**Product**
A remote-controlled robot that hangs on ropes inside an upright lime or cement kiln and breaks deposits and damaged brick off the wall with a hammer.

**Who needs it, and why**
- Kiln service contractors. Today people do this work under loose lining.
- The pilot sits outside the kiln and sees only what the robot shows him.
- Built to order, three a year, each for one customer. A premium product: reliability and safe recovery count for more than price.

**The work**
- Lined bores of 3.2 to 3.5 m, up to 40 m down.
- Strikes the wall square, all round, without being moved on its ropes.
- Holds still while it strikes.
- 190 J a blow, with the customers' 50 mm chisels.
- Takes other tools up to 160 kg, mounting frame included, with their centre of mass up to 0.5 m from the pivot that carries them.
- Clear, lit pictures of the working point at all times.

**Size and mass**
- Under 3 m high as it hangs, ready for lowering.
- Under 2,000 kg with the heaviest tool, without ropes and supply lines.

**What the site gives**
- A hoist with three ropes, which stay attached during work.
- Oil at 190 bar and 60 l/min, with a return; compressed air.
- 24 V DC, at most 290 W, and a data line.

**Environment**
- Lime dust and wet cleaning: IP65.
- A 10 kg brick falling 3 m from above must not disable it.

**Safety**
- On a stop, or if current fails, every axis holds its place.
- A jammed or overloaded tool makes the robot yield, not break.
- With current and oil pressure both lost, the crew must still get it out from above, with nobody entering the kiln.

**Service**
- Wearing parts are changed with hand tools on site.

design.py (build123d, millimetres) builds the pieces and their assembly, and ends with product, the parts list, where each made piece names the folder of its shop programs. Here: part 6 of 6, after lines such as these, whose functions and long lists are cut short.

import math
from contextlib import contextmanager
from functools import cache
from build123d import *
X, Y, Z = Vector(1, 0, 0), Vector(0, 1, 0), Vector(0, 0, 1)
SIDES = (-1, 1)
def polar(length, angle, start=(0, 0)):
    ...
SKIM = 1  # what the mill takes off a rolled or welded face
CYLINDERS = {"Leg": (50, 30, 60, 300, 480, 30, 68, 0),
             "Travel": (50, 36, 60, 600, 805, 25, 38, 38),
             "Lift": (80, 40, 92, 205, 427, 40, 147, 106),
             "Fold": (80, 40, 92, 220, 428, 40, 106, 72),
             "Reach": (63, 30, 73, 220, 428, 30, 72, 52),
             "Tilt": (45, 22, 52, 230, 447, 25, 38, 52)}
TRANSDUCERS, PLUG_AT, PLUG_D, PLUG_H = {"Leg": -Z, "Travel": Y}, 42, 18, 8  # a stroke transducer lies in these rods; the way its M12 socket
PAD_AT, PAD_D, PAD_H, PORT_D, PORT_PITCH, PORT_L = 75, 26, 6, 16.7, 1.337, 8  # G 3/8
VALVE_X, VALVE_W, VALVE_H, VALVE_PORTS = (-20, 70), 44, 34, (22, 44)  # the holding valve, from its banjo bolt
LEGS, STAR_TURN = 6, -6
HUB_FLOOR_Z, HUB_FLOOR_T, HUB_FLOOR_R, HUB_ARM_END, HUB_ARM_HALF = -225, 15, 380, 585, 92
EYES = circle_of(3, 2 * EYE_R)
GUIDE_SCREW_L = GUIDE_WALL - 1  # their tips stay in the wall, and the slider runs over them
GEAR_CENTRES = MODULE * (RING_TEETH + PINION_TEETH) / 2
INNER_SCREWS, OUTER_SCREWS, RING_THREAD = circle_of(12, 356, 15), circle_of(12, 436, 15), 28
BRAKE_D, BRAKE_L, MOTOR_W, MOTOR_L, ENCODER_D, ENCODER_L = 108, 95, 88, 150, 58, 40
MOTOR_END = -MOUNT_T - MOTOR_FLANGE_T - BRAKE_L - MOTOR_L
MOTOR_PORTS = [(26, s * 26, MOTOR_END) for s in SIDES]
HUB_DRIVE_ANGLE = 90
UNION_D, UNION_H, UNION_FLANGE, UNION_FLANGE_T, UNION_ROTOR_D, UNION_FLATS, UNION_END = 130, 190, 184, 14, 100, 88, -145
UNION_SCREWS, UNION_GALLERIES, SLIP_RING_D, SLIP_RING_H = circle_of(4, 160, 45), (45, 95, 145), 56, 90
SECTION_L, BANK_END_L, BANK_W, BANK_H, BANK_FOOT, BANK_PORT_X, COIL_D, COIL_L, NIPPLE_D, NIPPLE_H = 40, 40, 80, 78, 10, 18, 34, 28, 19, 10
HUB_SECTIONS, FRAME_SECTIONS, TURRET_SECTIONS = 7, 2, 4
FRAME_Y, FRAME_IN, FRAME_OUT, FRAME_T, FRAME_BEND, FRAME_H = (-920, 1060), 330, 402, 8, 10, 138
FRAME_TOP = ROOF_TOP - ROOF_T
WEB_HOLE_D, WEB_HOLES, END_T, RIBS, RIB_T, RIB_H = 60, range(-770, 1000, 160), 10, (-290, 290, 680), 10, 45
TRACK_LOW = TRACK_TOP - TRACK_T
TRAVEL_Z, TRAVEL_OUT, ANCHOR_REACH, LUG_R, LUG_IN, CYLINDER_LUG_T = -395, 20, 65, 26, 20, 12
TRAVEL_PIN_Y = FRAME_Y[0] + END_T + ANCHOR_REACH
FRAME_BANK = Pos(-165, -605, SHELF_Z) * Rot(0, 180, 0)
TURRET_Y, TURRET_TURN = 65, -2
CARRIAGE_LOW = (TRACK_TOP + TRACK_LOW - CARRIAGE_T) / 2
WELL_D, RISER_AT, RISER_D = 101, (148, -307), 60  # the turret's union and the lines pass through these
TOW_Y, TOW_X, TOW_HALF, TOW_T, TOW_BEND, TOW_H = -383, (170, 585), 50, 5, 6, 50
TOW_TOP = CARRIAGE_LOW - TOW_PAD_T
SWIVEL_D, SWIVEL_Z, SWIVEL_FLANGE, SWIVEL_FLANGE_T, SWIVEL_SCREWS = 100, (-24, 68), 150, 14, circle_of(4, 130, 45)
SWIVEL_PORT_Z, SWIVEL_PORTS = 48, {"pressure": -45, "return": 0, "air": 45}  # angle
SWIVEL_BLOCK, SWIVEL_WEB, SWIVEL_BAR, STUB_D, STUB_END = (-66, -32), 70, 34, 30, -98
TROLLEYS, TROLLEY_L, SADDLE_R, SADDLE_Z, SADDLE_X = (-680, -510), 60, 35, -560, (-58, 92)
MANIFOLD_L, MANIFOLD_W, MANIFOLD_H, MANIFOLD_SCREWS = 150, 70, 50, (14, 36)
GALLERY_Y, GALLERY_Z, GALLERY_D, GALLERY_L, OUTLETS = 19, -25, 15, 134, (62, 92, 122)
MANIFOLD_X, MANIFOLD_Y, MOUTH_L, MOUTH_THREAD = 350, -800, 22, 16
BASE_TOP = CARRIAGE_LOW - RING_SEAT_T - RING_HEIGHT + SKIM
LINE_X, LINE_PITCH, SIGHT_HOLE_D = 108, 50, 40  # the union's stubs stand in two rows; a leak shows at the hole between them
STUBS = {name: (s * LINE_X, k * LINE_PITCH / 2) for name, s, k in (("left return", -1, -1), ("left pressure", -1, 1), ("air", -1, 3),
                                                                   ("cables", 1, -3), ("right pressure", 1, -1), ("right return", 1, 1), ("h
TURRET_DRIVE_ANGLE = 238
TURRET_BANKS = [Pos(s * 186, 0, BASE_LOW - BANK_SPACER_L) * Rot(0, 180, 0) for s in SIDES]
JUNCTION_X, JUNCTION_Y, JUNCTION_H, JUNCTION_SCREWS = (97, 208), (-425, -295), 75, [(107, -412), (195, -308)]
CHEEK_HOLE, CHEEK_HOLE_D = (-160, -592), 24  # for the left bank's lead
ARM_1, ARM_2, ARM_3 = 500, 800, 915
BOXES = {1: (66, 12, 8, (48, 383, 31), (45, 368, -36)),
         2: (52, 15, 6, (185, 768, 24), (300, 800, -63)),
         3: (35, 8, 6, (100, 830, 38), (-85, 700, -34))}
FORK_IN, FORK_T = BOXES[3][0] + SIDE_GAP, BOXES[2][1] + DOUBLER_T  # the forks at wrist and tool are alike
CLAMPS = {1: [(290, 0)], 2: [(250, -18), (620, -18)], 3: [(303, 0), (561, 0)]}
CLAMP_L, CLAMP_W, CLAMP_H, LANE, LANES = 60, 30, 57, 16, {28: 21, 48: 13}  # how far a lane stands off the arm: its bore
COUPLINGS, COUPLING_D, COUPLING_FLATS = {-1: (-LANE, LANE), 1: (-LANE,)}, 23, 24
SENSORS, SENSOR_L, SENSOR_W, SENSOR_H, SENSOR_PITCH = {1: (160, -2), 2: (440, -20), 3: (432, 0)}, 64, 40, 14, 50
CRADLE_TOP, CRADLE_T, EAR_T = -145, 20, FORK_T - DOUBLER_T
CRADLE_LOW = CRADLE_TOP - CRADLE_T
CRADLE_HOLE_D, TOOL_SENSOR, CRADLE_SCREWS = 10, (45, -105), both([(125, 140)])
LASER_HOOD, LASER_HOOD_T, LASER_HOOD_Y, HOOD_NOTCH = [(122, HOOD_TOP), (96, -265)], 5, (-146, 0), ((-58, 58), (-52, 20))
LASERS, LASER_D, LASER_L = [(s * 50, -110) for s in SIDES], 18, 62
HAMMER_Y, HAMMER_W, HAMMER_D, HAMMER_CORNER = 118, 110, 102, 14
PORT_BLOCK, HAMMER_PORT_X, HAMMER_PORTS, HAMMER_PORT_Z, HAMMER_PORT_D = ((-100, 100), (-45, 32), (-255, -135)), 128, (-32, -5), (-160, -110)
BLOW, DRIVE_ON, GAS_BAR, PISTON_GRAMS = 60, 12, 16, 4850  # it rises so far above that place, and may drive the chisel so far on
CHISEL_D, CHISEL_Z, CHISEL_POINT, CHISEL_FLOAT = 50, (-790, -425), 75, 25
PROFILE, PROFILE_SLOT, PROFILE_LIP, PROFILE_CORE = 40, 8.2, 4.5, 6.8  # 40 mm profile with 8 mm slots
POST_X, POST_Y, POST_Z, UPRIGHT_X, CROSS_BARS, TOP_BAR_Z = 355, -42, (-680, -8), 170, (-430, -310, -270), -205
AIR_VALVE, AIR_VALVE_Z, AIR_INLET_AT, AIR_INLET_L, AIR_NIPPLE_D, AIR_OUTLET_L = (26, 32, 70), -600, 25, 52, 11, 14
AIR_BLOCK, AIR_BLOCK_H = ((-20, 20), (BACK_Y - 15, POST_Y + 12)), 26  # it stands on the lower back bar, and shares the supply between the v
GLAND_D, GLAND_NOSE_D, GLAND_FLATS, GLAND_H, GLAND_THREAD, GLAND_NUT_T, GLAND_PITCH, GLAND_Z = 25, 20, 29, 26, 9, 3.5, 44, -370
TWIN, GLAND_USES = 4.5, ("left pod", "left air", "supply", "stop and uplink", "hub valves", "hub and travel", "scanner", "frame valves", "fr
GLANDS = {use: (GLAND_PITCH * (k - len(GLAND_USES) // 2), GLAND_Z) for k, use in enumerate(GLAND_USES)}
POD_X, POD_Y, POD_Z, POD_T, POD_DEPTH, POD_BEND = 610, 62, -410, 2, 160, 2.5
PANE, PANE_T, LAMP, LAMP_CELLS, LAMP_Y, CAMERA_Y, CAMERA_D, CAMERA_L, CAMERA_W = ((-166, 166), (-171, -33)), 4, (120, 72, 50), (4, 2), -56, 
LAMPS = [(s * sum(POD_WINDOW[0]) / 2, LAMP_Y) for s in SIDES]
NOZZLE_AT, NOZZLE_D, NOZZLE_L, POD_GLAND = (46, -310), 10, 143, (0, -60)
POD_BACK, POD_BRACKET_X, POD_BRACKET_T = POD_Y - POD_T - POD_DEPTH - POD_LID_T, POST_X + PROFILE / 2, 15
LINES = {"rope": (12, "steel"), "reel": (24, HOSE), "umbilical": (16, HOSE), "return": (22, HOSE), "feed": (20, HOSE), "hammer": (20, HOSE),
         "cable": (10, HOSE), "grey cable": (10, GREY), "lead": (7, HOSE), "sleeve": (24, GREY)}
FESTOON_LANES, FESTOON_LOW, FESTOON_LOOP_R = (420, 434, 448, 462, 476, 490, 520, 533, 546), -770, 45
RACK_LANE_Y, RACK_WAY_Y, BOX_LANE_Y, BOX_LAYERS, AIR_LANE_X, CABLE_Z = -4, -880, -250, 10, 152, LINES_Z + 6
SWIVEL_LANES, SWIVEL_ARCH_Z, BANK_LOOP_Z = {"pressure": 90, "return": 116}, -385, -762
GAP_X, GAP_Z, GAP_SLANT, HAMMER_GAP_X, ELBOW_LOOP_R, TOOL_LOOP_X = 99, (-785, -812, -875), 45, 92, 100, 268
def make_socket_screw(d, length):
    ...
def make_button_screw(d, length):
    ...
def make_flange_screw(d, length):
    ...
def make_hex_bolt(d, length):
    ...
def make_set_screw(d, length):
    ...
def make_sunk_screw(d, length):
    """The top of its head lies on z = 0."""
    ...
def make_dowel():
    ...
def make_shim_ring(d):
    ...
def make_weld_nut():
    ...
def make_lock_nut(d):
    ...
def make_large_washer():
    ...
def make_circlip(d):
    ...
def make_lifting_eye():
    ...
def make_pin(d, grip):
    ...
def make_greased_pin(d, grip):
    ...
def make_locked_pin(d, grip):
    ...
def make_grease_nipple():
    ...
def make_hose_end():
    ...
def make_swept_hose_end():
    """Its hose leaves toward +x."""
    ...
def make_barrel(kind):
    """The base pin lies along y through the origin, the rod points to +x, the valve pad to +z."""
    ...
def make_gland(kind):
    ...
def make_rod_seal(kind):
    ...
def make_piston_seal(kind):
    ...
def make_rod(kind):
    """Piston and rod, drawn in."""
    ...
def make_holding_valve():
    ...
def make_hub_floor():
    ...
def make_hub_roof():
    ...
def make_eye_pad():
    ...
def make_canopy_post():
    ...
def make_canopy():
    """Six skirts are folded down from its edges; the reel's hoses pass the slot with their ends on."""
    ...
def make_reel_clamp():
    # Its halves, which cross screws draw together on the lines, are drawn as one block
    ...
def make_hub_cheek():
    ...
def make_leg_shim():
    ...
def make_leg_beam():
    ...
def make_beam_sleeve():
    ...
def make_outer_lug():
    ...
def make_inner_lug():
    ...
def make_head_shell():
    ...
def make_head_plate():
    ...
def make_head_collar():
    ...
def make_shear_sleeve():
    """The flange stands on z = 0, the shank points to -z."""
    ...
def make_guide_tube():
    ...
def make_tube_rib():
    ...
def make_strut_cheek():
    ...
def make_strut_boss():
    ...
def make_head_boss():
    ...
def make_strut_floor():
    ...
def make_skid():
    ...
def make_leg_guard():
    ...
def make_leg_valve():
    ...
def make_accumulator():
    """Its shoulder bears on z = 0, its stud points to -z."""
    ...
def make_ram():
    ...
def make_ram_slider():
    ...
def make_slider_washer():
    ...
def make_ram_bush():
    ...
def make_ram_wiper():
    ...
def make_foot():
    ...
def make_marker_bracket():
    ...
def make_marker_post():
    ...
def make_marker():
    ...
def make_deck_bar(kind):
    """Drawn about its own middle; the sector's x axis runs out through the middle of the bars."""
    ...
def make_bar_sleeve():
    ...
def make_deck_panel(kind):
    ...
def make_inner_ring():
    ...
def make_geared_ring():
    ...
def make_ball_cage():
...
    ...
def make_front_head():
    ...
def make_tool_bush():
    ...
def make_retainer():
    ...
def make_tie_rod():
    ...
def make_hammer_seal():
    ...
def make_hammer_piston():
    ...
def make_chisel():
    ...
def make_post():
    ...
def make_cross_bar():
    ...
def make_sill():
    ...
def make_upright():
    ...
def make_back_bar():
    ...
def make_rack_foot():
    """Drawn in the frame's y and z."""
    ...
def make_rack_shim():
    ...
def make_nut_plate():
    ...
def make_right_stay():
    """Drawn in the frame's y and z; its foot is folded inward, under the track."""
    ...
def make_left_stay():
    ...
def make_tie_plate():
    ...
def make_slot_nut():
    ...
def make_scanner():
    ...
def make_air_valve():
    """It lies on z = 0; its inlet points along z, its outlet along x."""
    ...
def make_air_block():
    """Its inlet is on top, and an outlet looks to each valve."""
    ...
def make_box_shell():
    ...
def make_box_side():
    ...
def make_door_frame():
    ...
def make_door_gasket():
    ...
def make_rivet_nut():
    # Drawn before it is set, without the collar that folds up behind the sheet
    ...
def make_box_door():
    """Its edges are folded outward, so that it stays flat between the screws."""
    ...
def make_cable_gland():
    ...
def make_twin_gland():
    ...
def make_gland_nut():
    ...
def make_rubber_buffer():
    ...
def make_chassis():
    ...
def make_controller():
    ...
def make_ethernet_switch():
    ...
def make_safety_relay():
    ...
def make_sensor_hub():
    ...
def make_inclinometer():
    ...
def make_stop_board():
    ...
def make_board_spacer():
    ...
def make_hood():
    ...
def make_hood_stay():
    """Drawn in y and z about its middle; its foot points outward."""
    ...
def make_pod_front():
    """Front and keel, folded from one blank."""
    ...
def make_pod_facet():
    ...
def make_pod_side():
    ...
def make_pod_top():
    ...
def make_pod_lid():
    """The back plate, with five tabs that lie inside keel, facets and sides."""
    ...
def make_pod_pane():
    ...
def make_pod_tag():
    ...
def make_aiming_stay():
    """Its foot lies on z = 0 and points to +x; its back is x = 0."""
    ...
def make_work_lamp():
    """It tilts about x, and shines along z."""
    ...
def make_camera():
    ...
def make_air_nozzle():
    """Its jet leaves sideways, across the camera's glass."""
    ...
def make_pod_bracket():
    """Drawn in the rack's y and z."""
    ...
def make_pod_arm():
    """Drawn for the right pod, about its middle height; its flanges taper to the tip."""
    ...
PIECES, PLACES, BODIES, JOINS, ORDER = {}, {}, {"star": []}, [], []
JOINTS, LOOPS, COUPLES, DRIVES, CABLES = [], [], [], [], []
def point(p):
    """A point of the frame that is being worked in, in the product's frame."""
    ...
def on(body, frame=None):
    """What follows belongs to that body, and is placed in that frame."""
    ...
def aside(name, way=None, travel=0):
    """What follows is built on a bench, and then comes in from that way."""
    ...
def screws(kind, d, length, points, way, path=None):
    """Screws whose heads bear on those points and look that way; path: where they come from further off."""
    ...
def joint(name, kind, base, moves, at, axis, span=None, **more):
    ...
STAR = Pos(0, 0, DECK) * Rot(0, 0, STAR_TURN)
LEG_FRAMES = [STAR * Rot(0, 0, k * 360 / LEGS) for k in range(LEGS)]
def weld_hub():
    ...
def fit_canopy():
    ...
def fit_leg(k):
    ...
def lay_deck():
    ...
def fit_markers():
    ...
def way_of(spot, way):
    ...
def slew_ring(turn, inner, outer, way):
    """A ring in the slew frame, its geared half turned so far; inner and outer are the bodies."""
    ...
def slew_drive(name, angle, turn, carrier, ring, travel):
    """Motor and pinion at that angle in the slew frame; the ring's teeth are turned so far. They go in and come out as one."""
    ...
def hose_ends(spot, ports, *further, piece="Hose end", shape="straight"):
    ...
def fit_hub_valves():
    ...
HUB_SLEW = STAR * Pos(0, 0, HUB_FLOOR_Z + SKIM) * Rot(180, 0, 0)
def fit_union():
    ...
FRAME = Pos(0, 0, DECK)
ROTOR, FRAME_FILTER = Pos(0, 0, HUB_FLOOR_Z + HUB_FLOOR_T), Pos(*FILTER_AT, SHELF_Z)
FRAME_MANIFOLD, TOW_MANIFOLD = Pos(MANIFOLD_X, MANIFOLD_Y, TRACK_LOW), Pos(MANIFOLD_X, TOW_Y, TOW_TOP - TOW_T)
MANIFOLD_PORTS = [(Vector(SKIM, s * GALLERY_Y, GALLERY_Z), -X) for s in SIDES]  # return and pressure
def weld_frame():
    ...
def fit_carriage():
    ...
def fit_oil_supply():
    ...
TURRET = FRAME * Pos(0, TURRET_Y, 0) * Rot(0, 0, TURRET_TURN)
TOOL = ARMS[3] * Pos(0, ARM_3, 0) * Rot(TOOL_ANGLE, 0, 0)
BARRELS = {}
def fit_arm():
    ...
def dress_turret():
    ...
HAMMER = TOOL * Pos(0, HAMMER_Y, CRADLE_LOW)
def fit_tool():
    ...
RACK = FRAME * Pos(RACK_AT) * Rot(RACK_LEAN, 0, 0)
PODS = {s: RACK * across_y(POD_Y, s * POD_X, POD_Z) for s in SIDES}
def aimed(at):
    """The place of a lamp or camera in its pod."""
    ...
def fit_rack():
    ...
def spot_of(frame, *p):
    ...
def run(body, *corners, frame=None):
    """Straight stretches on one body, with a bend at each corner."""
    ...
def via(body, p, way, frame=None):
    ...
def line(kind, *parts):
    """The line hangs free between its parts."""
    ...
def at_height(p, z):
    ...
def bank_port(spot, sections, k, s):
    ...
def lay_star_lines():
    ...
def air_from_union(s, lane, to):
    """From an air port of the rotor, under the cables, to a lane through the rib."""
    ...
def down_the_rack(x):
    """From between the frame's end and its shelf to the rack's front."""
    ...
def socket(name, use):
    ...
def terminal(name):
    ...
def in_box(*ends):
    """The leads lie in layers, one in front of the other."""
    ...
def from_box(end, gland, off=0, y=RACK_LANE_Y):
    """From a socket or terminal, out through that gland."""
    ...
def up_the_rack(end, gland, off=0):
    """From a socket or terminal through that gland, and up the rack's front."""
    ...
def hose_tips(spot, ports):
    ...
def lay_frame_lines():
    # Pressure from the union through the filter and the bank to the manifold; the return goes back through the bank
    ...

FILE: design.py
def lay_rack_lines():
    def rack(*corners):
        return run("frame", *corners, frame=RACK)

    def pod(s, *corners):
        return run("frame", *corners, frame=PODS[s])

    # To the union's rotor: gland, place in it, lane through the rib, and place on the rotor
    for kind, end, k, off, lane, mouth in (("cable", terminal("supply"), "supply", 0, -170, -24), ("lead", socket("Safety relay", "stop loop"), "stop and uplink", -TWIN, -136.5, -12),
                                           ("lead", socket("Ethernet switch", "uplink"), "stop and uplink", TWIN, -127.5, 0), ("cable", terminal("hub valves"), "hub valves", 0, -88, 12),
                                           ("lead", socket("Controller", "hub"), "hub and travel", TWIN, -74, 24)):
        x, turn = GLANDS[k][0] + off, -110 - mouth
        line(kind, up_the_rack(end, k, off), run("frame", *down_the_rack(x)[::-1], (x, RACK_WAY_Y, CABLE_Z), *[(x, -480, CABLE_Z), (lane, -380, CABLE_Z)] * (abs(lane - x) > 1), (lane, turn - 50, CABLE_Z), (mouth, turn, CABLE_Z),
                                                 (mouth, -math.sqrt(UNION_ROTOR_D**2 / 4 - mouth**2), CABLE_Z)))

    # To the travel's transducer, the frame bank and the scanner
    x, y = GLANDS["hub and travel"][0] - TWIN, TRAVEL_PIN_Y + PLUG_AT
    line("lead", up_the_rack(socket("Controller", "travel"), "hub and travel", -TWIN),
         run("frame", *down_the_rack(x)[::-1], (x, RACK_WAY_Y, TRAVEL_Z), (-66, TRAVEL_PIN_Y, TRAVEL_Z), (-66, y, TRAVEL_Z), (-CYLINDERS["Travel"][2] / 2 - PLUG_H, y, TRAVEL_Z)))
    for s, end, gland, z in ((-1, terminal("frame valves"), "frame valves", -585), (1, socket("Controller", "frame"), "frame", -570)):
        plug = spot_of(FRAME_BANK, -12 * s, -(FRAME_SECTIONS * SECTION_L + BANK_END_L) / 2, BANK_H)
        line("cable", up_the_rack(end, gland), run("frame", (GLANDS[gland][0], -790, z - 35), (GLANDS[gland][0], -790, z), (plug.X, -790, z), at_height(plug, z), plug))
    coil = [(x, RACK_LANE_Y + 12 - 10 * turn, z) for turn in range(3) for x, z in ((75, -450), (75, -570), (-75, -570), (-75, -450))][:-2]
    line("grey cable", rack(*from_box(socket("Ethernet switch", "scanner"), "scanner"), (0, RACK_LANE_Y + 12, -450), *coil, (0, -12, -570), (0, -25, POST_Z[0])))

    # Inside the box
    for name, unit, use in (("controller", "Controller", "power"), ("control", "Controller", "control"), ("switch", "Ethernet switch", "power"), ("relay", "Safety relay", "power"), ("contacts", "Safety relay", "contacts")):
        line("lead", rack(*in_box(terminal(name), socket(unit, use))))
    for use, end in (("inclinometer", socket("Inclinometer", "bus")), ("Ethernet", socket("Ethernet switch", "controller")), ("relay", socket("Safety relay", "signal"))):
        line("lead", rack(*in_box(socket("Controller", use), end)))

    # Air valves and pods
    valve_x, block_top = UPRIGHT_X - PROFILE / 2 - AIR_VALVE[0] / 2, POST_Z[0] + PROFILE + AIR_BLOCK_H + AIR_OUTLET_L
    line("air", run("frame", *air_from_union(-1, AIR_LANE_X, RACK_WAY_Y), *down_the_rack(-AIR_LANE_X)),
         rack((-AIR_LANE_X, RACK_LANE_Y, -200), (-AIR_LANE_X, RACK_LANE_Y, -400), (-115, RACK_LANE_Y, -465), (-115, POST_Y, -530), (0, POST_Y, -530), (0, POST_Y, block_top)))

    def behind(at, x, back, off):
        return [spot_of(aimed(at), x, 0, -back - z) for z in (off, 0)]

    for s, side in zip(SIDES, ("left", "right")):
        nozzle_x, nozzle_z = s * POD_X + NOZZLE_AT[0], POD_Z + NOZZLE_AT[1]
        line("cable", rack(*from_box(terminal(f"{side} air"), f"{side} air", y=22), (s * valve_x, 22, -585), (s * valve_x, POST_Y + AIR_VALVE[1] / 2, -585)))
        line("pod air", rack(*((s * x, POST_Y, AIR_VALVE_Z - AIR_INLET_AT) for x in (AIR_BLOCK[0][1] + AIR_OUTLET_L, valve_x - AIR_VALVE[0] / 2 - AIR_INLET_L))))
        line("pod air", rack((s * valve_x, POST_Y, AIR_VALVE_Z - AIR_VALVE[2] / 2 - AIR_OUTLET_L), (s * valve_x, POST_Y, -705), (s * 395, -70, -705), (s * 420, -165, nozzle_z), (nozzle_x, -165, nozzle_z), (nozzle_x, POD_BACK - 10, nozzle_z)))
        lamp, camera = behind(LAMPS[0], -20, LAMP[2] / 2, 25), behind((0, CAMERA_Y), 0, CAMERA_L / 2, 45)
        for off, start, z, ends in ((-TWIN, terminal(f"{side} lamps"), 128, [(-35, lamp[0].Y, 128), at_height(lamp[0], 128), *lamp]), (TWIN, socket("Ethernet switch", f"{side} camera"), camera[0].Z, camera)):
            x, height = s * POD_X + off, POD_Z + POD_GLAND[1]
            inside = [spot_of(RACK.inverse() * PODS[s], *p) for p in ((off, POD_GLAND[1], z), *ends)]
            line("lead", rack(*from_box(start, f"{side} pod", off), (s * 405, RACK_LANE_Y, GLAND_Z + off), (x, -175, GLAND_Z + off), (x, -175, height), *inside))
        line("lead", pod(s, *behind(LAMPS[0], 20, LAMP[2] / 2, 30)[::-1], *behind(LAMPS[1], -20, LAMP[2] / 2, 30)))


def festoon(x, start, end):
    """Three loops in lane x, over both saddles; start and end are x and y of where they hang from."""
    r, parts = SADDLE_R + LINES["festoon"][0] / 2, []
    posts = [("frame", start), *((f"trolley {k + 1}", (x, y + s * r)) for k, y in enumerate(TROLLEYS) for s in SIDES), ("carriage", end)]
    for k, ((a, (xa, ya)), (b, (xb, yb))) in enumerate(zip(posts[::2], posts[1::2])):
        middle, low = (ya + yb) / 2, FESTOON_LOW - 14 * ((x // 14 + k) % 3)
        parts += [via(a, (xa, ya, SADDLE_Z), -Z), via(a, (x, middle - FESTOON_LOOP_R, low), -Z), via(a, (x, middle, low - FESTOON_LOOP_R), Y), via(b, (x, middle + FESTOON_LOOP_R, low), Z), via(b, (xb, yb, SADDLE_Z - 20 * (b == "carriage")), Z)]
        parts += [via(b, (x, yb + r, SADDLE_Z + r), Y)] * (b != "carriage")
    return parts


def swivel_port(name, off=0):
    """A port of the turret union's housing, or a point so far in front of it."""
    return (*polar(SWIVEL_D / 2 + off, SWIVEL_PORTS[name], (0, TURRET_Y)), CARRIAGE_LOW + SWIVEL_PORT_Z)


def from_stub(name, z, off=0):
    """Down from a stub of the union's rotor, under the turret's base."""
    x, y = STUBS[name]
    return [(x, y + off, CARRIAGE_LOW + STUB_END), (x, y + off, z)]


def gap(s, y, start=None, ahead=GAP_SLANT, x=GAP_X):
    """Down between a turret's cheek and its cover, slanting toward the arm."""
    return [*([] if start is None else [start, at_height(start, GAP_Z[0])]), (s * x, y, GAP_Z[1]), (s * x, y + ahead, GAP_Z[2])]


def in_clamp(number, k, s, out, v):
    """Through a clamp, toward the tool; the lanes change over at each fold."""
    (u, middle), way = CLAMPS[number][k], (-1) ** (number + 1)
    return run(f"arm {number}", *((s * (BOXES[number][0] + out), u + side * way * CLAMP_W / 2, middle + way * v) for side in SIDES))


def round_elbow(s, out, v):
    r = ELBOW_LOOP_R + v
    return [via("arm 1", (s * (BOXES[1][0] + out), ARM_1, r), Y), via("arm 2", (s * (BOXES[2][0] + out), ARM_2, -r), -Y)]


def round_wrist(s, out, v):
    return [via(f"arm {n}", (s * (BOXES[2][0] + out), *polar(r - v, angle)), (0, *polar(1, way))) for n, r, angle, way in ((2, 105, 75, 172), (2, 125, 140, 235), (3, 95, -70, 5))]


def to_arm_2(s, out, v):
    return [in_clamp(1, 0, s, out, v), *round_elbow(s, out, v), in_clamp(2, 1, s, out, v)]


def to_arm_3(s, out, v):
    return [*to_arm_2(s, out, v), in_clamp(2, 0, s, out, v), *round_wrist(s, out, v)]


def into_valve(kind, k, x):
    """Up a cylinder's flank, x from the arm's middle, and into the side of its valve."""
    side, along, z = math.copysign(1, way_of(BARRELS[kind], Y).X * x), PAD_AT + VALVE_PORTS[k], CYLINDERS[kind][2] / 2 + PAD_H + VALVE_H / 2
    return run(f"{kind.lower()} barrel", (along, side * abs(x), z - 45), (along, side * abs(x), z), (along, side * VALVE_W / 2, z), frame=BARRELS[kind])


def sensor_plug(body, x, at, end, way):
    return via(body, (x + SENSOR_H / 2, at[0] + end * SENSOR_L / 2, at[1]), Y * way)

def lay_arm_lines():
    (near, far), (left, right), bank_end = LANES, TURRET_BANKS, TURRET_SECTIONS * SECTION_L / 2 + BANK_END_L
    tow_top, front, port_z = TOW_TOP - TOW_T, JUNCTION_Y[1], CARRIAGE_LOW + SWIVEL_PORT_Z

    def port(bank, k, s):
        return bank_port(bank, TURRET_SECTIONS, k, s)

    # Oil: three hoses for each way from the frame's manifold to the carriage's, one on to the union, and one to each bank
    for x, (outlet, s) in zip(FESTOON_LANES, [(MANIFOLD_X + outlet, s) for outlet in OUTLETS for s in SIDES]):
        start, end = (outlet, MANIFOLD_Y + s * GALLERY_Y), (outlet, TOW_Y + s * GALLERY_Y)
        line("festoon", via("frame", (*start, TRACK_LOW - MANIFOLD_H), -Z), *festoon(x, start, end), via("carriage", (*end, tow_top - MANIFOLD_H), Z))
    for tip, kind, (name, lane) in zip(hose_tips(TOW_MANIFOLD, MANIFOLD_PORTS[::-1]), ("feed", "return"), SWIVEL_LANES.items()):
        corner = swivel_port(name, lane / math.cos(math.radians(SWIVEL_PORTS[name])) - SWIVEL_D / 2)
        line(kind, run("carriage", tip, (lane, tip.Y, tip.Z), (lane, tip.Y, SWIVEL_ARCH_Z), (lane, -230, SWIVEL_ARCH_Z), (lane, -110, port_z), corner, swivel_port(name)))
        for side, bank in (("left", left), ("right", right)):
            drop = from_stub(f"{side} {name}", BANK_LOOP_Z)
            mouth = spot_of(bank, 0, math.copysign(bank_end - BANK_END_L / 2, drop[0][1]), BANK_H)
            line("main", run("turret", *drop, at_height(mouth, BANK_LOOP_Z), mouth))

    # Air, valve rail and CAN: along the festoon to the union, and on from its rotor
    for j, (x, kind, gland) in enumerate(zip(FESTOON_LANES[-3:], ("air", "grey cable", "grey cable"), (None, "turret valves", "turret"))):
        y, z, lane, rise = WEB_HOLES[0] + 14 * (1 - j), FRAME_TOP - FRAME_H / 2, *(v + 13 * (j - 1) for v in RISER_AT)
        if gland:
            u, ring_y = GLANDS[gland][0], TURRET_Y + 14 * (j - 1.5)
            head = [up_the_rack((terminal("turret valves"), socket("Controller", "turret"))[j - 1], gland), run("frame", *down_the_rack(u)[::-1], (u, RACK_WAY_Y, -400), (u + 50, -850, -400), (240, y, z), (x, y, z), (x, y - 25, -520))]
            tail = [(lane, rise, SWIVEL_ARCH_Z), (lane, ring_y, SWIVEL_ARCH_Z), (SLIP_RING_D / 2 - 1, ring_y, SWIVEL_ARCH_Z)]
        else:
            head = [run("frame", *air_from_union(1, AIR_LANE_X, -640), (AIR_LANE_X, y, z), (x, y, z), (x, y - 25, -520))]
            tail = [(lane, rise, port_z), (lane, swivel_port("air", 70)[1], port_z), swivel_port("air", 70), swivel_port("air")]
        line(kind, *head, *festoon(x, (x, y - 25), (x, rise)), run("carriage", (x, rise, -565), (x, rise, -520), (lane, rise, -520), *tail))
    line("air", run("turret", *from_stub("air", -710), *gap(-1, STUBS["air"][1])), *to_arm_3(-1, near, LANE), via("arm 3", (-BOXES[3][0] - near, CLAMPS[3][0][0] - CLAMP_W / 2, LANE), Y))
    for off, z in ((-6, -608), (6, -622)):
        line("grey cable", run("turret", *from_stub("cables", z, off), (LINE_X, front, z)))
    level = right.position.Z - 15
    line("cable", run("turret", (175, front, level), (175, -bank_end, level)))
    line("cable", run("turret", (130, front, CHEEK_HOLE[1]), (130, *CHEEK_HOLE), (-125, *CHEEK_HOLE), (-175, CHEEK_HOLE[0], level), (-175, -bank_end, level)))

    # Slew motor and lift cylinder
    motor = Pos(0, 0, BASE_TOP - SKIM) * Rot(0, 0, TURRET_DRIVE_ANGLE) * Pos(GEAR_CENTRES, 0, 0)
    encoder = spot_of(motor, 0, 0, MOTOR_END - ENCODER_L)
    line("lead", run("turret", (-180, -bank_end, -675), (-180, -150, -675), (-GAP_X, -150, -750), (-GAP_X, -150, -905), at_height(encoder, -905), encoder))
    for k, s in enumerate(SIDES):
        y, inlet = -20 + 22 * k, spot_of(motor, *MOTOR_PORTS[k])
        line("work", run("turret", *gap(-1, y, port(left, 0, s))[:-1], (-GAP_X, y, -885), at_height(inlet, -885), inlet))
        top = CYLINDERS["Lift"][2] / 2 + PAD_H + VALVE_H
        line("work", run("turret", *gap(1, y, port(right, 0, -s), -GAP_SLANT)), run("lift barrel", (160, 55 + 15 * s, top + 145), (PAD_AT - 5, 11 * s, top + 125), (PAD_AT - 5, 11 * s, top), frame=BARRELS["Lift"]))

    # Fold, reach and tilt cylinders
    for k, s in enumerate(SIDES):
        x, v = BOXES[3][0] + far, s * LANE
        line("work", run("turret", *gap(1, 88 + 14 * k, port(right, 2, -s))), via("arm 1", (GAP_X, 70, -135), (0, 1, 0.3)), via("arm 1", (GAP_X, 118 + 14 * k, -20), Z), into_valve("Fold", k, GAP_X))
        line("work", run("turret", *gap(1, 26 + 20 * k, port(right, 1, -s))), *to_arm_2(1, far, v), into_valve("Reach", k, BOXES[2][0] + far))
        line("work", run("turret", *gap(-1, 26 + 20 * k, port(left, 1, s))), *to_arm_3(-1, far, v), via("arm 3", (-117, 165, v - 45), Y), in_clamp(3, 0, -1, far, v), in_clamp(3, 1, -1, far, v),
             via("arm 3", (-x, 660 + v / 2, v - 45), -Z), via("arm 3", (-x, 610, v / 2 - 115), -Y), via("tilt barrel", (PAD_AT + VALVE_PORTS[k], math.copysign(VALVE_W / 2, -way_of(BARRELS["Tilt"], Y).X), 48), Y * way_of(BARRELS["Tilt"], Y).X, BARRELS["Tilt"]))

    # Hammer: pressure and air on the left, and on the right a free return to the union, through the couplings on the last section
    for s, corners in ((-1, gap(-1, 120, port(left, 3, -1), 80, HAMMER_GAP_X)), (1, [*from_stub("hammer return", -710), *gap(1, 120, ahead=80)])):
        line("hammer", run("turret", *corners), *to_arm_3(s, near, -LANE), via("arm 3", (s * (BOXES[3][0] + near), CLAMPS[3][0][0] - CLAMP_W / 2, -LANE), Y))
    for s, lanes in COUPLINGS.items():
        for k, v in enumerate(lanes):
            x, y = s * (TOOL_LOOP_X + 16 * k), HAMMER_Y + HAMMER_PORTS[k]
            line(("hammer", "air")[k], via("arm 3", (s * (BOXES[3][0] + near), CLAMPS[3][1][0] + CLAMP_W / 2, v), Y), via("arm 3", (s * (140 + 12 * k), 700, v), (s, 1.1, 0)),
                 run("tool", (x, 0, 0), (x, y - 40, 0), (s * 210, y, -10), (s * HAMMER_PORT_X, y, -50), (s * HAMMER_PORT_X, y, CRADLE_LOW + HAMMER_PORT_Z[1])))

    # The CAN line from sensor to sensor, and on to the lasers
    plug = {n: (f"arm {n}", BOXES[n][0], SENSORS[n]) for n in BOXES}
    tool, lane = ("tool", FORK_IN + EAR_T, TOOL_SENSOR), (1, near, LANE)
    line("lead", run("turret", (125, front, -638), (125, -220, -638), (GAP_X - 6, -150, -690), (GAP_X - 6, 66, -720), *gap(1, 66)[1:]), via("arm 1", (GAP_X, 60, -95), (0, 1, 1)), sensor_plug(*plug[1], -1, 1))
    line("lead", sensor_plug(*plug[1], 1, 1), *to_arm_2(*lane), sensor_plug(*plug[2], 1, -1))
    line("lead", sensor_plug(*plug[2], -1, -1), in_clamp(2, 0, *lane), *round_wrist(*lane), in_clamp(3, 0, *lane), sensor_plug(*plug[3], -1, 1))
    sleeve_way = [via("arm 3", (85, 625, -25), (0.5, 0, -1)), via("arm 3", (135, 610, -130), (0.7, 0.3, -0.7)), via("arm 3", (165, 690, -160), (0.2, 1, 0)), via("arm 3", (196, 850, -128), (0, 1, 0.4))]
    line("lead", sensor_plug(*plug[3], 1, 1), in_clamp(3, 1, *lane), *sleeve_way, via("arm 3", (150, ARM_3, -20), (-1, 0, 0.3)), via("tool", (75, -40, -70), -Z), sensor_plug(*tool, -1, 1))
    line("sleeve", *sleeve_way)
    (x, y), z = LASERS[1], LASER_HOOD[1][1] + 45
    line("lead", sensor_plug(*tool, 1, 1), run("tool", (95, 115, -105), (132, 115, -105), (132, 45, -105), (132, 45, -205), (x, 20, z), (x, y + LASER_D / 2, z)))
    line("lead", run("tool", *((s * (x - LASER_D / 2), y, z) for s in SIDES)))


def lay_lines():
    lay_star_lines()
    lay_frame_lines()
    lay_rack_lines()
    lay_arm_lines()


def build():
    with on("star", STAR):
        weld_hub()
        with on("star", HUB_SLEW):
            ring = slew_ring(STAR_TURN, "star", "frame", Z)
        screws("Socket screw", 12, 40, [(x, y, HUB_FLOOR_Z + HUB_FLOOR_T) for x, y in INNER_SCREWS], Z)
        fit_union()
        fit_hub_valves()
        joint("slew", "hinge", "star", "frame", (0, 0, HUB_FLOOR_Z), Z, (-180, 180))
    for k, frame in enumerate(LEG_FRAMES):
        with on("star", frame):
            fit_leg(k)
    lay_deck()
    fit_markers()
    with on("frame", FRAME):
        with aside("frame", -Z, 100):
            weld_frame()
        screws("Socket screw", 12, 55, [(x, y, FRAME_TOP) for x, y in OUTER_SCREWS], -Z)
        hose_ends(ROTOR, ROTOR_PORTS, Z * -200)
    with on("star", HUB_SLEW):
        slew_drive("slew", -HUB_DRIVE_ANGLE, STAR_TURN, "star", ring, 380)
    with on("star", STAR):
        fit_canopy()
    with on("frame", FRAME):
        fit_carriage()
        fit_oil_supply()
    with on("turret", TURRET):
        fit_arm()
        dress_turret()
    with on("tool", TOOL):
        fit_tool()
    with on("frame", RACK):
        fit_rack()
    lay_lines()


def placed(name, piece):
    return [place * piece for place in PLACES[name]]


if __name__ == "__main__":
    build()
    assembly = Compound(children=[
        *placed("Hub floor", make_hub_floor()),  # Hub floor
        *placed("Hub cheek", make_hub_cheek()),  # Hub cheek
        *placed("Hub roof", make_hub_roof()),  # Hub roof
        *placed("Eye pad", make_eye_pad()),  # Eye pad
        *placed("Lifting eye", make_lifting_eye()),  # Lifting eye
        *placed("Canopy post", make_canopy_post()),  # Canopy post
        *placed("Dowel", make_dowel()),  # Dowel
        *placed("Geared ring", make_geared_ring()),  # Geared ring
        *placed("Inner ring", make_inner_ring()),  # Inner ring
        *placed("Ball cage", make_ball_cage()),  # Ball cage
        *placed("Ring seal", make_ring_seal()),  # Ring seal
        *placed("Socket screw M12x40", make_socket_screw(12, 40)),  # Socket screw M12x40
        *placed("Union housing", make_union_housing()),  # Union housing
        *placed("Slip ring", make_slip_ring()),  # Slip ring
        *placed("Union rotor", make_union_rotor()),  # Union rotor
        *placed("Socket screw M8x25", make_socket_screw(8, 25)),  # Socket screw M8x25
        *placed("Rescue valve", make_rescue_valve()),  # Rescue valve
        *placed("Valve bank 7", make_valve_bank(7)),  # Valve bank 7
        *placed("Socket screw M8x90", make_socket_screw(8, 90)),  # Socket screw M8x90
        *placed("Pressure filter", make_pressure_filter()),  # Pressure filter
        *placed("Socket screw M8x100", make_socket_screw(8, 100)),  # Socket screw M8x100
        *placed("Sensor hub", make_sensor_hub()),  # Sensor hub
        *placed("Socket screw M4x12", make_socket_screw(4, 12)),  # Socket screw M4x12
        *placed("Leg beam", make_leg_beam()),  # Leg beam
        *placed("Beam sleeve", make_beam_sleeve()),  # Beam sleeve
        *placed("Outer lug", make_outer_lug()),  # Outer lug
        *placed("Inner lug", make_inner_lug()),  # Inner lug
        *placed("Head plate", make_head_plate()),  # Head plate
        *placed("Head shell", make_head_shell()),  # Head shell
        *placed("Head collar", make_head_collar()),  # Head collar
        *placed("Guide tube", make_guide_tube()),  # Guide tube
        *placed("Tube rib", make_tube_rib()),  # Tube rib
        *placed("Strut cheek", make_strut_cheek()),  # Strut cheek
        *placed("Strut boss", make_strut_boss()),  # Strut boss
        *placed("Head boss", make_head_boss()),  # Head boss
        *placed("Strut floor", make_strut_floor()),  # Strut floor
        *placed("Ram bush", make_ram_bush()),  # Ram bush
        *placed("Ram wiper", make_ram_wiper()),  # Ram wiper
        *placed("Grease nipple", make_grease_nipple()),  # Grease nipple
        *placed("Shim ring", make_shim_ring(25)),  # Shim ring
        *placed("Shear sleeve", make_shear_sleeve()),  # Shear sleeve
        *placed("Hex bolt M16x50", make_hex_bolt(16, 50)),  # Hex bolt M16x50
        *placed("Button screw M5x4", make_button_screw(5, GUIDE_SCREW_L)),  # Button screw M5x4
        *placed("Leg barrel", make_barrel("Leg")),  # Leg barrel
        *placed("Leg gland", make_gland("Leg")),  # Leg gland
        *placed("Leg rod seal", make_rod_seal("Leg")),  # Leg rod seal
        *placed("Leg rod", make_rod("Leg")),  # Leg rod
        *placed("Leg piston seal", make_piston_seal("Leg")),  # Leg piston seal
        *placed("Slider washer", make_slider_washer()),  # Slider washer
        *placed("Ram", make_ram()),  # Ram
        *placed("Ram slider", make_ram_slider()),  # Ram slider
        *placed("Foot", make_foot()),  # Foot
        *placed("Leg valve", make_leg_valve()),  # Leg valve
        *placed("Accumulator", make_accumulator()),  # Accumulator
        *placed("Leg guard", make_leg_guard()),  # Leg guard
        *placed("Button screw M6x10", make_button_screw(6, 10)),  # Button screw M6x10
        *placed("Skid", make_skid()),  # Skid
        *placed("Button screw M8x30", make_button_screw(8, 30)),  # Button screw M8x30
        *placed("Marker bracket", make_marker_bracket()),  # Marker bracket
        *placed("Button screw M8x20", make_button_screw(8, 20)),  # Button screw M8x20
        *placed("Leg shim", make_leg_shim()),  # Leg shim
        *placed("Pin 30x166", make_pin(30, 166)),  # Pin 30x166
        *placed("Circlip 30", make_circlip(30)),  # Circlip 30
        *placed("Outer deck bar", make_deck_bar("Outer")),  # Outer deck bar
        *placed("Middle deck bar", make_deck_bar("Middle")),  # Middle deck bar
        *placed("Inner deck bar", make_deck_bar("Inner")),  # Inner deck bar
        *placed("Bar sleeve", make_bar_sleeve()),  # Bar sleeve
        *placed("Outer deck panel", make_deck_panel("Outer")),  # Outer deck panel
        *placed("Inner deck panel", make_deck_panel("Inner")),  # Inner deck panel
        *placed("Flange screw M6x60", make_flange_screw(6, 60)),  # Flange screw M6x60
        *placed("Lock nut M6", make_lock_nut(6)),  # Lock nut M6
        *placed("Set screw M8x25", make_set_screw(8, 25)),  # Set screw M8x25
        *placed("Marker post", make_marker_post()),  # Marker post
        *placed("Set screw M8x30", make_set_screw(8, 30)),  # Set screw M8x30
        *placed("White marker", make_marker()),  # White marker
        *placed("Blue marker", make_marker()),  # Blue marker
        *placed("Frame roof", make_frame_roof()),  # Frame roof
        *placed("Saddle plate", make_saddle_plate()),  # Saddle plate
        *placed("Saddle ring", make_saddle_ring()),  # Saddle ring
        *placed("Side beam", make_side_beam()),  # Side beam
        *placed("Frame rib", make_frame_rib()),  # Frame rib
        *placed("Frame end", make_frame_end()),  # Frame end
        *placed("Anchor plate", make_anchor_plate()),  # Anchor plate
        *placed("Valve shelf", make_valve_shelf()),  # Valve shelf
        *placed("Beam gusset", make_beam_gusset()),  # Beam gusset
        *placed("Rack foot", make_rack_foot()),  # Rack foot
        *placed("Left seat", make_left_seat()),  # Left seat
        *placed("Right seat", make_right_seat()),  # Right seat
        *placed("Rail hanger", make_rail_hanger()),  # Rail hanger
        *placed("Socket screw M12x55", make_socket_screw(12, 55)),  # Socket screw M12x55
        *placed("Hose end", make_hose_end()),  # Hose end
        *placed("Slew motor", make_slew_motor()),  # Slew motor
        *placed("Slew brake", make_slew_brake()),  # Slew brake
        *placed("Slew encoder", make_slew_encoder()),  # Slew encoder
        *placed("Slew shaft", make_slew_shaft()),  # Slew shaft
        *placed("Parallel key", make_parallel_key()),  # Parallel key
        *placed("Pinion", make_pinion()),  # Pinion
        *placed("Pinion cap", make_pinion_cap()),  # Pinion cap
        *placed("Sunk screw M8x25", make_sunk_screw(8, 25)),  # Sunk screw M8x25
        *placed("Socket screw M12x30", make_socket_screw(12, 30)),  # Socket screw M12x30
        *placed("Canopy", make_canopy()),  # Canopy
        *placed("Reel clamp", make_reel_clamp()),  # Reel clamp
        *placed("Hex bolt M8x70", make_hex_bolt(8, 70)),  # Hex bolt M8x70
        *placed("Lock nut M8", make_lock_nut(8)),  # Lock nut M8
        *placed("Flange screw M10x20", make_flange_screw(10, 20)),  # Flange screw M10x20
        *placed("Travel barrel", make_barrel("Travel")),  # Travel barrel
        *placed("Travel gland", make_gland("Travel")),  # Travel gland
        *placed("Travel rod seal", make_rod_seal("Travel")),  # Travel rod seal
        *placed("Travel rod", make_rod("Travel")),  # Travel rod
        *placed("Travel piston seal", make_piston_seal("Travel")),  # Travel piston seal
        *placed("Holding valve", make_holding_valve()),  # Holding valve
        *placed("Pin 25x64", make_pin(25, 64)),  # Pin 25x64
        *placed("Circlip 25", make_circlip(25)),  # Circlip 25
        *placed("Carriage plate", make_carriage_plate()),  # Carriage plate
        *placed("Ring seat", make_ring_seat()),  # Ring seat
        *placed("Slew stop", make_slew_stop()),  # Slew stop
        *placed("Cylinder lug", make_cylinder_lug()),  # Cylinder lug
        *placed("Strip shim", make_strip_shim()),  # Strip shim
        *placed("Upper strip", make_upper_strip()),  # Upper strip
        *placed("Lower strip", make_lower_strip()),  # Lower strip
        *placed("Socket screw M10x40", make_socket_screw(10, 40)),  # Socket screw M10x40
        *placed("Turret union housing", make_turret_union_housing()),  # Turret union housing
        *placed("Turret slip ring", make_turret_slip_ring()),  # Turret slip ring
        *placed("Turret union rotor", make_turret_union_rotor()),  # Turret union rotor
        *placed("Socket screw M12x60", make_socket_screw(12, 60)),  # Socket screw M12x60
        *placed("Turret base", make_turret_base()),  # Turret base
        *placed("Turret cheek", make_turret_cheek()),  # Turret cheek
        *placed("Doubler 40", make_doubler(40)),  # Doubler 40
        *placed("Slew lug", make_slew_lug()),  # Slew lug
        *placed("Hex bolt M12x40", make_hex_bolt(12, 40)),  # Hex bolt M12x40
        *placed("Track", make_track()),  # Track
        *placed("Slide liner", make_slide_liner()),  # Slide liner
        *placed("Track wiper", make_track_wiper()),  # Track wiper
        *placed("Wiper plate", make_wiper_plate()),  # Wiper plate
        *placed("Button screw M5x16", make_button_screw(5, 16)),  # Button screw M5x16
        *placed("End stop", make_end_stop()),  # End stop
        *placed("Socket screw M10x30", make_socket_screw(10, 30)),  # Socket screw M10x30
        *placed("Clamp bar", make_clamp_bar()),  # Clamp bar
        *placed("Hex bolt M12x65", make_hex_bolt(12, 65)),  # Hex bolt M12x65
        *placed("Lock nut M12", make_lock_nut(12)),  # Lock nut M12
        *placed("Switch plate", make_switch_plate()),  # Switch plate
        *placed("Track lid", make_track_lid()),  # Track lid
        *placed("Tow pad", make_tow_pad()),  # Tow pad
        *placed("Tow arm", make_tow_arm()),  # Tow arm
        *placed("Manifold", make_manifold()),  # Manifold
        *placed("Button screw M8x70", make_button_screw(8, 70)),  # Button screw M8x70
        *placed("Hex bolt M10x40", make_hex_bolt(10, 40)),  # Hex bolt M10x40
        *placed("Valve bank 2", make_frame_bank()),  # Valve bank 2
        *placed("Swept hose end", make_swept_hose_end()),  # Swept hose end
        *placed("Valve shield", make_valve_shield()),  # Valve shield
        *placed("Button screw M8x12", make_button_screw(8, 12)),  # Button screw M8x12
        *placed("Festoon rail", make_festoon_rail()),  # Festoon rail
        *placed("Trolley", make_trolley()),  # Trolley
        *placed("Set screw M5x16", make_set_screw(5, 16)),  # Set screw M5x16
        *placed("Socket screw M8x65", make_socket_screw(8, 65)),  # Socket screw M8x65
        *placed("Arm 1 side", make_arm_1_side()),  # Arm 1 side
        *placed("Bottom web 1", make_bottom_web(1)),  # Bottom web 1
        *placed("Top web 1", make_top_web(1)),  # Top web 1
        *placed("Boss 40x144", make_boss(40, 144)),  # Boss 40x144
        *placed("Bush 40x40", make_bush(40, 40)),  # Bush 40x40
        *placed("Angle sensor", make_angle_sensor()),  # Angle sensor
        *placed("Button screw M5x20", make_button_screw(5, 20)),  # Button screw M5x20
        *placed("Hose clamp", make_hose_clamp()),  # Hose clamp
        *placed("Button screw M8x65", make_button_screw(8, 65)),  # Button screw M8x65
        *placed("Lift barrel", make_barrel("Lift")),  # Lift barrel
        *placed("Lift gland", make_gland("Lift")),  # Lift gland
        *placed("Lift rod seal", make_rod_seal("Lift")),  # Lift rod seal
        *placed("Lift rod", make_rod("Lift")),  # Lift rod
        *placed("Lift piston seal", make_piston_seal("Lift")),  # Lift piston seal
        *placed("Pin 40x132", make_pin(40, 132)),  # Pin 40x132
        *placed("Circlip 40", make_circlip(40)),  # Circlip 40
        *placed("Fold barrel", make_barrel("Fold")),  # Fold barrel
        *placed("Fold gland", make_gland("Fold")),  # Fold gland
        *placed("Fold rod seal", make_rod_seal("Fold")),  # Fold rod seal
        *placed("Fold rod", make_rod("Fold")),  # Fold rod
        *placed("Fold piston seal", make_piston_seal("Fold")),  # Fold piston seal
        *placed("Fork shim", make_shim_ring(40)),  # Fork shim
        *placed("Greased pin 40x192", make_greased_pin(40, 192)),  # Greased pin 40x192
        *placed("Pin 40x176", make_pin(40, 176)),  # Pin 40x176
        *placed("Arm 2 side", make_arm_2_side()),  # Arm 2 side
        *placed("Bottom web 2", make_bottom_web(2)),  # Bottom web 2
        *placed("Top web 2", make_top_web(2)),  # Top web 2
        *placed("Boss 40x104", make_boss(40, 104)),  # Boss 40x104
        *placed("Fork ring", make_fork_ring()),  # Fork ring
        *placed("Bush 40x23", make_bush(40, 23)),  # Bush 40x23
        *placed("Reach barrel", make_barrel("Reach")),  # Reach barrel
        *placed("Reach gland", make_gland("Reach")),  # Reach gland
        *placed("Reach rod seal", make_rod_seal("Reach")),  # Reach rod seal
        *placed("Reach rod", make_rod("Reach")),  # Reach rod
        *placed("Reach piston seal", make_piston_seal("Reach")),  # Reach piston seal
        *placed("Pin 30x104", make_pin(30, 104)),  # Pin 30x104
        *placed("Greased pin 40x148", make_greased_pin(40, 148)),  # Greased pin 40x148
        *placed("Pin 40x104", make_pin(40, 104)),  # Pin 40x104
        *placed("Arm 3 side", make_arm_3_side()),  # Arm 3 side
        *placed("Bottom web 3", make_bottom_web(3)),  # Bottom web 3
        *placed("Top web 3", make_top_web(3)),  # Top web 3
        *placed("Boss 25x70", make_boss(25, 70)),  # Boss 25x70
        *placed("Pin boss", make_pin_boss()),  # Pin boss
        *placed("Bush 25x25", make_bush(25, 25)),  # Bush 25x25
        *placed("Hose coupling", make_hose_coupling()),  # Hose coupling
        *placed("Locked pin 40x121", make_locked_pin(40, 121)),  # Locked pin 40x121
        *placed("Set screw M12x16", make_set_screw(12, 16)),  # Set screw M12x16
        *placed("Pin 30x70", make_pin(30, 70)),  # Pin 30x70
        *placed("Tilt barrel", make_barrel("Tilt")),  # Tilt barrel
        *placed("Tilt gland", make_gland("Tilt")),  # Tilt gland
        *placed("Tilt rod seal", make_rod_seal("Tilt")),  # Tilt rod seal
        *placed("Tilt rod", make_rod("Tilt")),  # Tilt rod
        *placed("Tilt piston seal", make_piston_seal("Tilt")),  # Tilt piston seal
        *placed("Tilt valve", make_tilt_valve()),  # Tilt valve
        *placed("Rod guard", make_rod_guard()),  # Rod guard
        *placed("Button screw M6x12", make_button_screw(6, 12)),  # Button screw M6x12
        *placed("Pin 25x70", make_pin(25, 70)),  # Pin 25x70
        *placed("Link web", make_link_web()),  # Link web
        *placed("Link side", make_link_side()),  # Link side
        *placed("Bush 25x15", make_bush(25, 15)),  # Bush 25x15
        *placed("Rocker", make_rocker()),  # Rocker
        *placed("Greased pin 25x94", make_greased_pin(25, 94)),  # Greased pin 25x94
        *placed("Bank spacer", make_bank_spacer()),  # Bank spacer
        *placed("Valve bank 4", make_valve_bank(4)),  # Valve bank 4
        *placed("Socket screw M8x140", make_socket_screw(8, 140)),  # Socket screw M8x140
        *placed("Junction box", make_junction_box()),  # Junction box
        *placed("Socket screw M6x20", make_socket_screw(6, 20)),  # Socket screw M6x20
        *placed("Left cover", make_left_cover()),  # Left cover
        *placed("Large washer", make_large_washer()),  # Large washer
        *placed("Button screw M6x16", make_button_screw(6, 16)),  # Button screw M6x16
        *placed("Right cover", make_right_cover()),  # Right cover
        *placed("Cradle plate", make_cradle_plate()),  # Cradle plate
        *placed("Cradle ear", make_cradle_ear()),  # Cradle ear
        *placed("Greased pin 25x104", make_greased_pin(25, 104)),  # Greased pin 25x104
        *placed("Hammer body", make_hammer_body()),  # Hammer body
        *placed("Gas head", make_gas_head()),  # Gas head
        *placed("Front head", make_front_head()),  # Front head
        *placed("Tool bush", make_tool_bush()),  # Tool bush
        *placed("Retainer", make_retainer()),  # Retainer
        *placed("Tie rod", make_tie_rod()),  # Tie rod
        *placed("Hammer seal", make_hammer_seal()),  # Hammer seal
        *placed("Hammer piston", make_hammer_piston()),  # Hammer piston
        *placed("Chisel", make_chisel()),  # Chisel
        *placed("Socket screw M12x35", make_socket_screw(12, 35)),  # Socket screw M12x35
        *placed("Laser hood", make_laser_hood()),  # Laser hood
        *placed("Hood foot", make_hood_foot()),  # Hood foot
        *placed("End rib", make_end_rib()),  # End rib
        *placed("Whole rib", make_whole_rib()),  # Whole rib
        *placed("Half rib", make_half_rib()),  # Half rib
        *placed("Laser", make_laser()),  # Laser
        *placed("Cross bar", make_cross_bar()),  # Cross bar
        *placed("Upright", make_upright()),  # Upright
        *placed("Slot nut", make_slot_nut()),  # Slot nut
        *placed("Sill", make_sill()),  # Sill
        *placed("Flange screw M8x50", make_flange_screw(8, 50)),  # Flange screw M8x50
        *placed("Post", make_post()),  # Post
        *placed("Pod bracket", make_pod_bracket()),  # Pod bracket
        *placed("Pod arm", make_pod_arm()),  # Pod arm
        *placed("Button screw M8x75", make_button_screw(8, 75)),  # Button screw M8x75
        *placed("Back bar", make_back_bar()),  # Back bar
        *placed("Flange screw M6x35", make_flange_screw(6, 35)),  # Flange screw M6x35
        *placed("Button screw M8x35", make_button_screw(8, 35)),  # Button screw M8x35

        *placed("Tie plate", make_tie_plate()),  # Tie plate
        *placed("Scanner", make_scanner()),  # Scanner
        *placed("Air valve", make_air_valve()),  # Air valve
        *placed("Socket screw M6x35", make_socket_screw(6, 35)),  # Socket screw M6x35
        *placed("Air block", make_air_block()),  # Air block
        *placed("Rack shim", make_rack_shim()),  # Rack shim
        *placed("Nut plate", make_nut_plate()),  # Nut plate
        *placed("Hex bolt M8x80", make_hex_bolt(8, 80)),  # Hex bolt M8x80
        *placed("Left stay", make_left_stay()),  # Left stay
        *placed("Pod lid", make_pod_lid()),  # Pod lid
        *placed("Weld nut", make_weld_nut()),  # Weld nut
        *placed("Twin gland", make_twin_gland()),  # Twin gland
        *placed("Gland nut", make_gland_nut()),  # Gland nut
        *placed("Air nozzle", make_air_nozzle()),  # Air nozzle
        *placed("Work lamp", make_work_lamp()),  # Work lamp
        *placed("Aiming stay", make_aiming_stay()),  # Aiming stay
        *placed("Socket screw M6x12", make_socket_screw(6, 12)),  # Socket screw M6x12
        *placed("Button screw M6x20", make_button_screw(6, 20)),  # Button screw M6x20
        *placed("Camera", make_camera()),  # Camera
        *placed("Pod front", make_pod_front()),  # Pod front
        *placed("Pod top", make_pod_top()),  # Pod top
        *placed("Pod facet", make_pod_facet()),  # Pod facet
        *placed("Pod side", make_pod_side()),  # Pod side
        *placed("Pod pane", make_pod_pane()),  # Pod pane
        *placed("Pod tag", make_pod_tag()),  # Pod tag
        *placed("Button screw M4x8", make_button_screw(4, 8)),  # Button screw M4x8
        *placed("Right stay", make_right_stay()),  # Right stay
        *placed("Box shell", make_box_shell()),  # Box shell
        *placed("Box side", make_box_side()),  # Box side
        *placed("Door frame", make_door_frame()),  # Door frame
        *placed("Rivet nut", make_rivet_nut()),  # Rivet nut
        *placed("Door gasket", make_door_gasket()),  # Door gasket
        *placed("Hood stay", make_hood_stay()),  # Hood stay
        *placed("Hex bolt M6x16", make_hex_bolt(6, 16)),  # Hex bolt M6x16
        *placed("Cable gland", make_cable_gland()),  # Cable gland
        *placed("Rubber buffer", make_rubber_buffer()),  # Rubber buffer
        *placed("Hex bolt M10x12", make_hex_bolt(10, 12)),  # Hex bolt M10x12
        *placed("Chassis", make_chassis()),  # Chassis
        *placed("Controller", make_controller()),  # Controller
        *placed("Socket screw M4x8", make_socket_screw(4, 8)),  # Socket screw M4x8
        *placed("Ethernet switch", make_ethernet_switch()),  # Ethernet switch
        *placed("Safety relay", make_safety_relay()),  # Safety relay
        *placed("Inclinometer", make_inclinometer()),  # Inclinometer
        *placed("Board spacer", make_board_spacer()),  # Board spacer
        *placed("Stop board", make_stop_board()),  # Stop board
        *placed("Socket screw M3x16", make_socket_screw(3, 16)),  # Socket screw M3x16
        *placed("Box door", make_box_door()),  # Box door
        *placed("Hood", make_hood()),  # Hood
    ])
    def work(blows):
        """The wall pushes the chisel in while the piston rises; the piston falls on it, and drives it on."""
        blow = [((BLOW, CHISEL_FLOAT), 0.14), ((0, CHISEL_FLOAT), 0.06), ((-DRIVE_ON, CHISEL_FLOAT - DRIVE_ON), 0.04)]
        return [{"move": {"percussion": piston, "chisel": chisel}, "seconds": seconds} for (piston, chisel), seconds in [*blow * blows, ((0, 0), 0.06)]]

    with on("tool", HAMMER):
        chisel_point = point((0, 0, CHISEL_Z[0]))
    product = {
        "name": "Rope-hung kiln demolition robot", "yearly": 3,
        "pieces": PIECES, "bodies": BODIES, "joins": JOINS, "joints": JOINTS, "loops": LOOPS, "couples": COUPLES, "drives": DRIVES, "order": ORDER,
        # Oil: 190 bar and 60 l/min come from the power unit outside, with return and air, down the reel to the hub's rotary union.
        #   Hub bank, behind its own filter: a section for each leg, limited to 100 bar, and one for the slew motor. Frame bank, behind the second filter: travel and the dump valve;
        #     the DN12 pressure hose and the DN16 return pass through it, so the open dump valve takes the whole flow at about 8 bar.
        #   Turret banks, through the festoon and the turret's union: slew motor, tilt and hammer on the left; lift, reach and fold on the right; each has a spare section for other tools.
        #   The hammer is on a tool section, which gives 40 l/min and 110 bar at most; its return passes no valve. Each cylinder's holding valve and each motor's spring brake
        #     hold the axis when its section is off; the holding valves give way at 200 bar, the legs' at 130; each leg's accumulator keeps it braced.
        # Air: from the union's rotor to the rack's block, both valves and their nozzles; and by the festoon and the turret's union to the hammer.
        #   Rescue, without current or pressure hose: oil fed down the air hose shifts the rescue valve, which shuts the union's air way; through the hub bank's shuttle valves
        #     it reaches the legs' rod sides and opens their holding valves, and their oil returns through the centred spools. The ropes then lift the robot out.
        # 24 V 10.5 A comes from the power unit, behind a 20 A breaker, down the umbilical (2 x 6 mm2, 26.6 V at its source) and through the slip ring to the stop board's 6 mm2 terminal.
        #   Every lead that leaves the board has its own terminal and fuse, and cores of 1.5 mm2. Each socket takes one plug.
        #   Stop: the pilot's button has two contacts, whose four wires, with the reset button's, pass the slip ring to the safety relay (1 A fuse). Its signal output goes to the controller.
        #   Valve rail, 24 V 5 A, through the safety relay's two contacts in series (7.5 A fuse): 0.7 A coils, whose CAN drivers sit in the four banks. Without it all spools spring
        #     to their middle and the dump valve opens. A cable with a 5 A fuse goes to the frame bank, one back through the slip ring to the hub bank, and one by the festoon,
        #     the turret's slip ring and the junction box to the two turret banks.
        #   Controller, 24 V 1.7 A (4 A fuse), with five CAN lines, each with a short-proof 1 A sensor supply: to the inclinometer; to the travel's transducer; to the frame bank;
        #     through the slip ring to the sensor hub (six stroke transducers, six pressure sensors, slew encoder, hub bank); by the festoon to the junction box
        #     (turret banks, the turret's encoder, four angle sensors, two lasers).
        #   Ethernet switch, 24 V 1.5 A (3 A fuse): uplink through the slip ring to the pilot, controller, and with PoE the scanner and two cameras.
        #   Lamps, 24 V 0.85 A a pod (3 A fuse each), and two air valves, 0.2 A (1 A fuse each), on the board's two transistor outputs, which the controller switches.
        "cables": CABLES,
        "tools": [{"on": "Chisel-1", "at": chisel_point, "payload_kg": 70}],  # a tool of 160 kg, less the hammer and cradle that are drawn
        "stands": False, "mounted": [f"Lifting eye-{k + 1}" for k in range(len(EYES))],
        "spec": {"grams": 1_500_000, "volts": 24, "watts": 290, "ip": 65},
        "show": [{"move": {f"leg {k + 1}": 160 for k in range(LEGS)}, "seconds": 0.8},
                 {"move": {"slew": 35, "travel": 110, "arm 1": -30, "arm 2": 35, "arm 3": -35, "tilt": 110}, "seconds": 1.6}, *work(3),
                 {"move": {"slew": -25, "turret slew": -35, "travel": 300, "arm 1": -45, "arm 2": 40, "arm 3": -22, "tilt": 125}, "seconds": 1.4}, *work(3),
                 {"move": {"slew": 0, "turret slew": 0, "travel": 0, "arm 1": 0, "arm 2": 0, "arm 3": 0, "tilt": 0}, "seconds": 1.2}],
    }
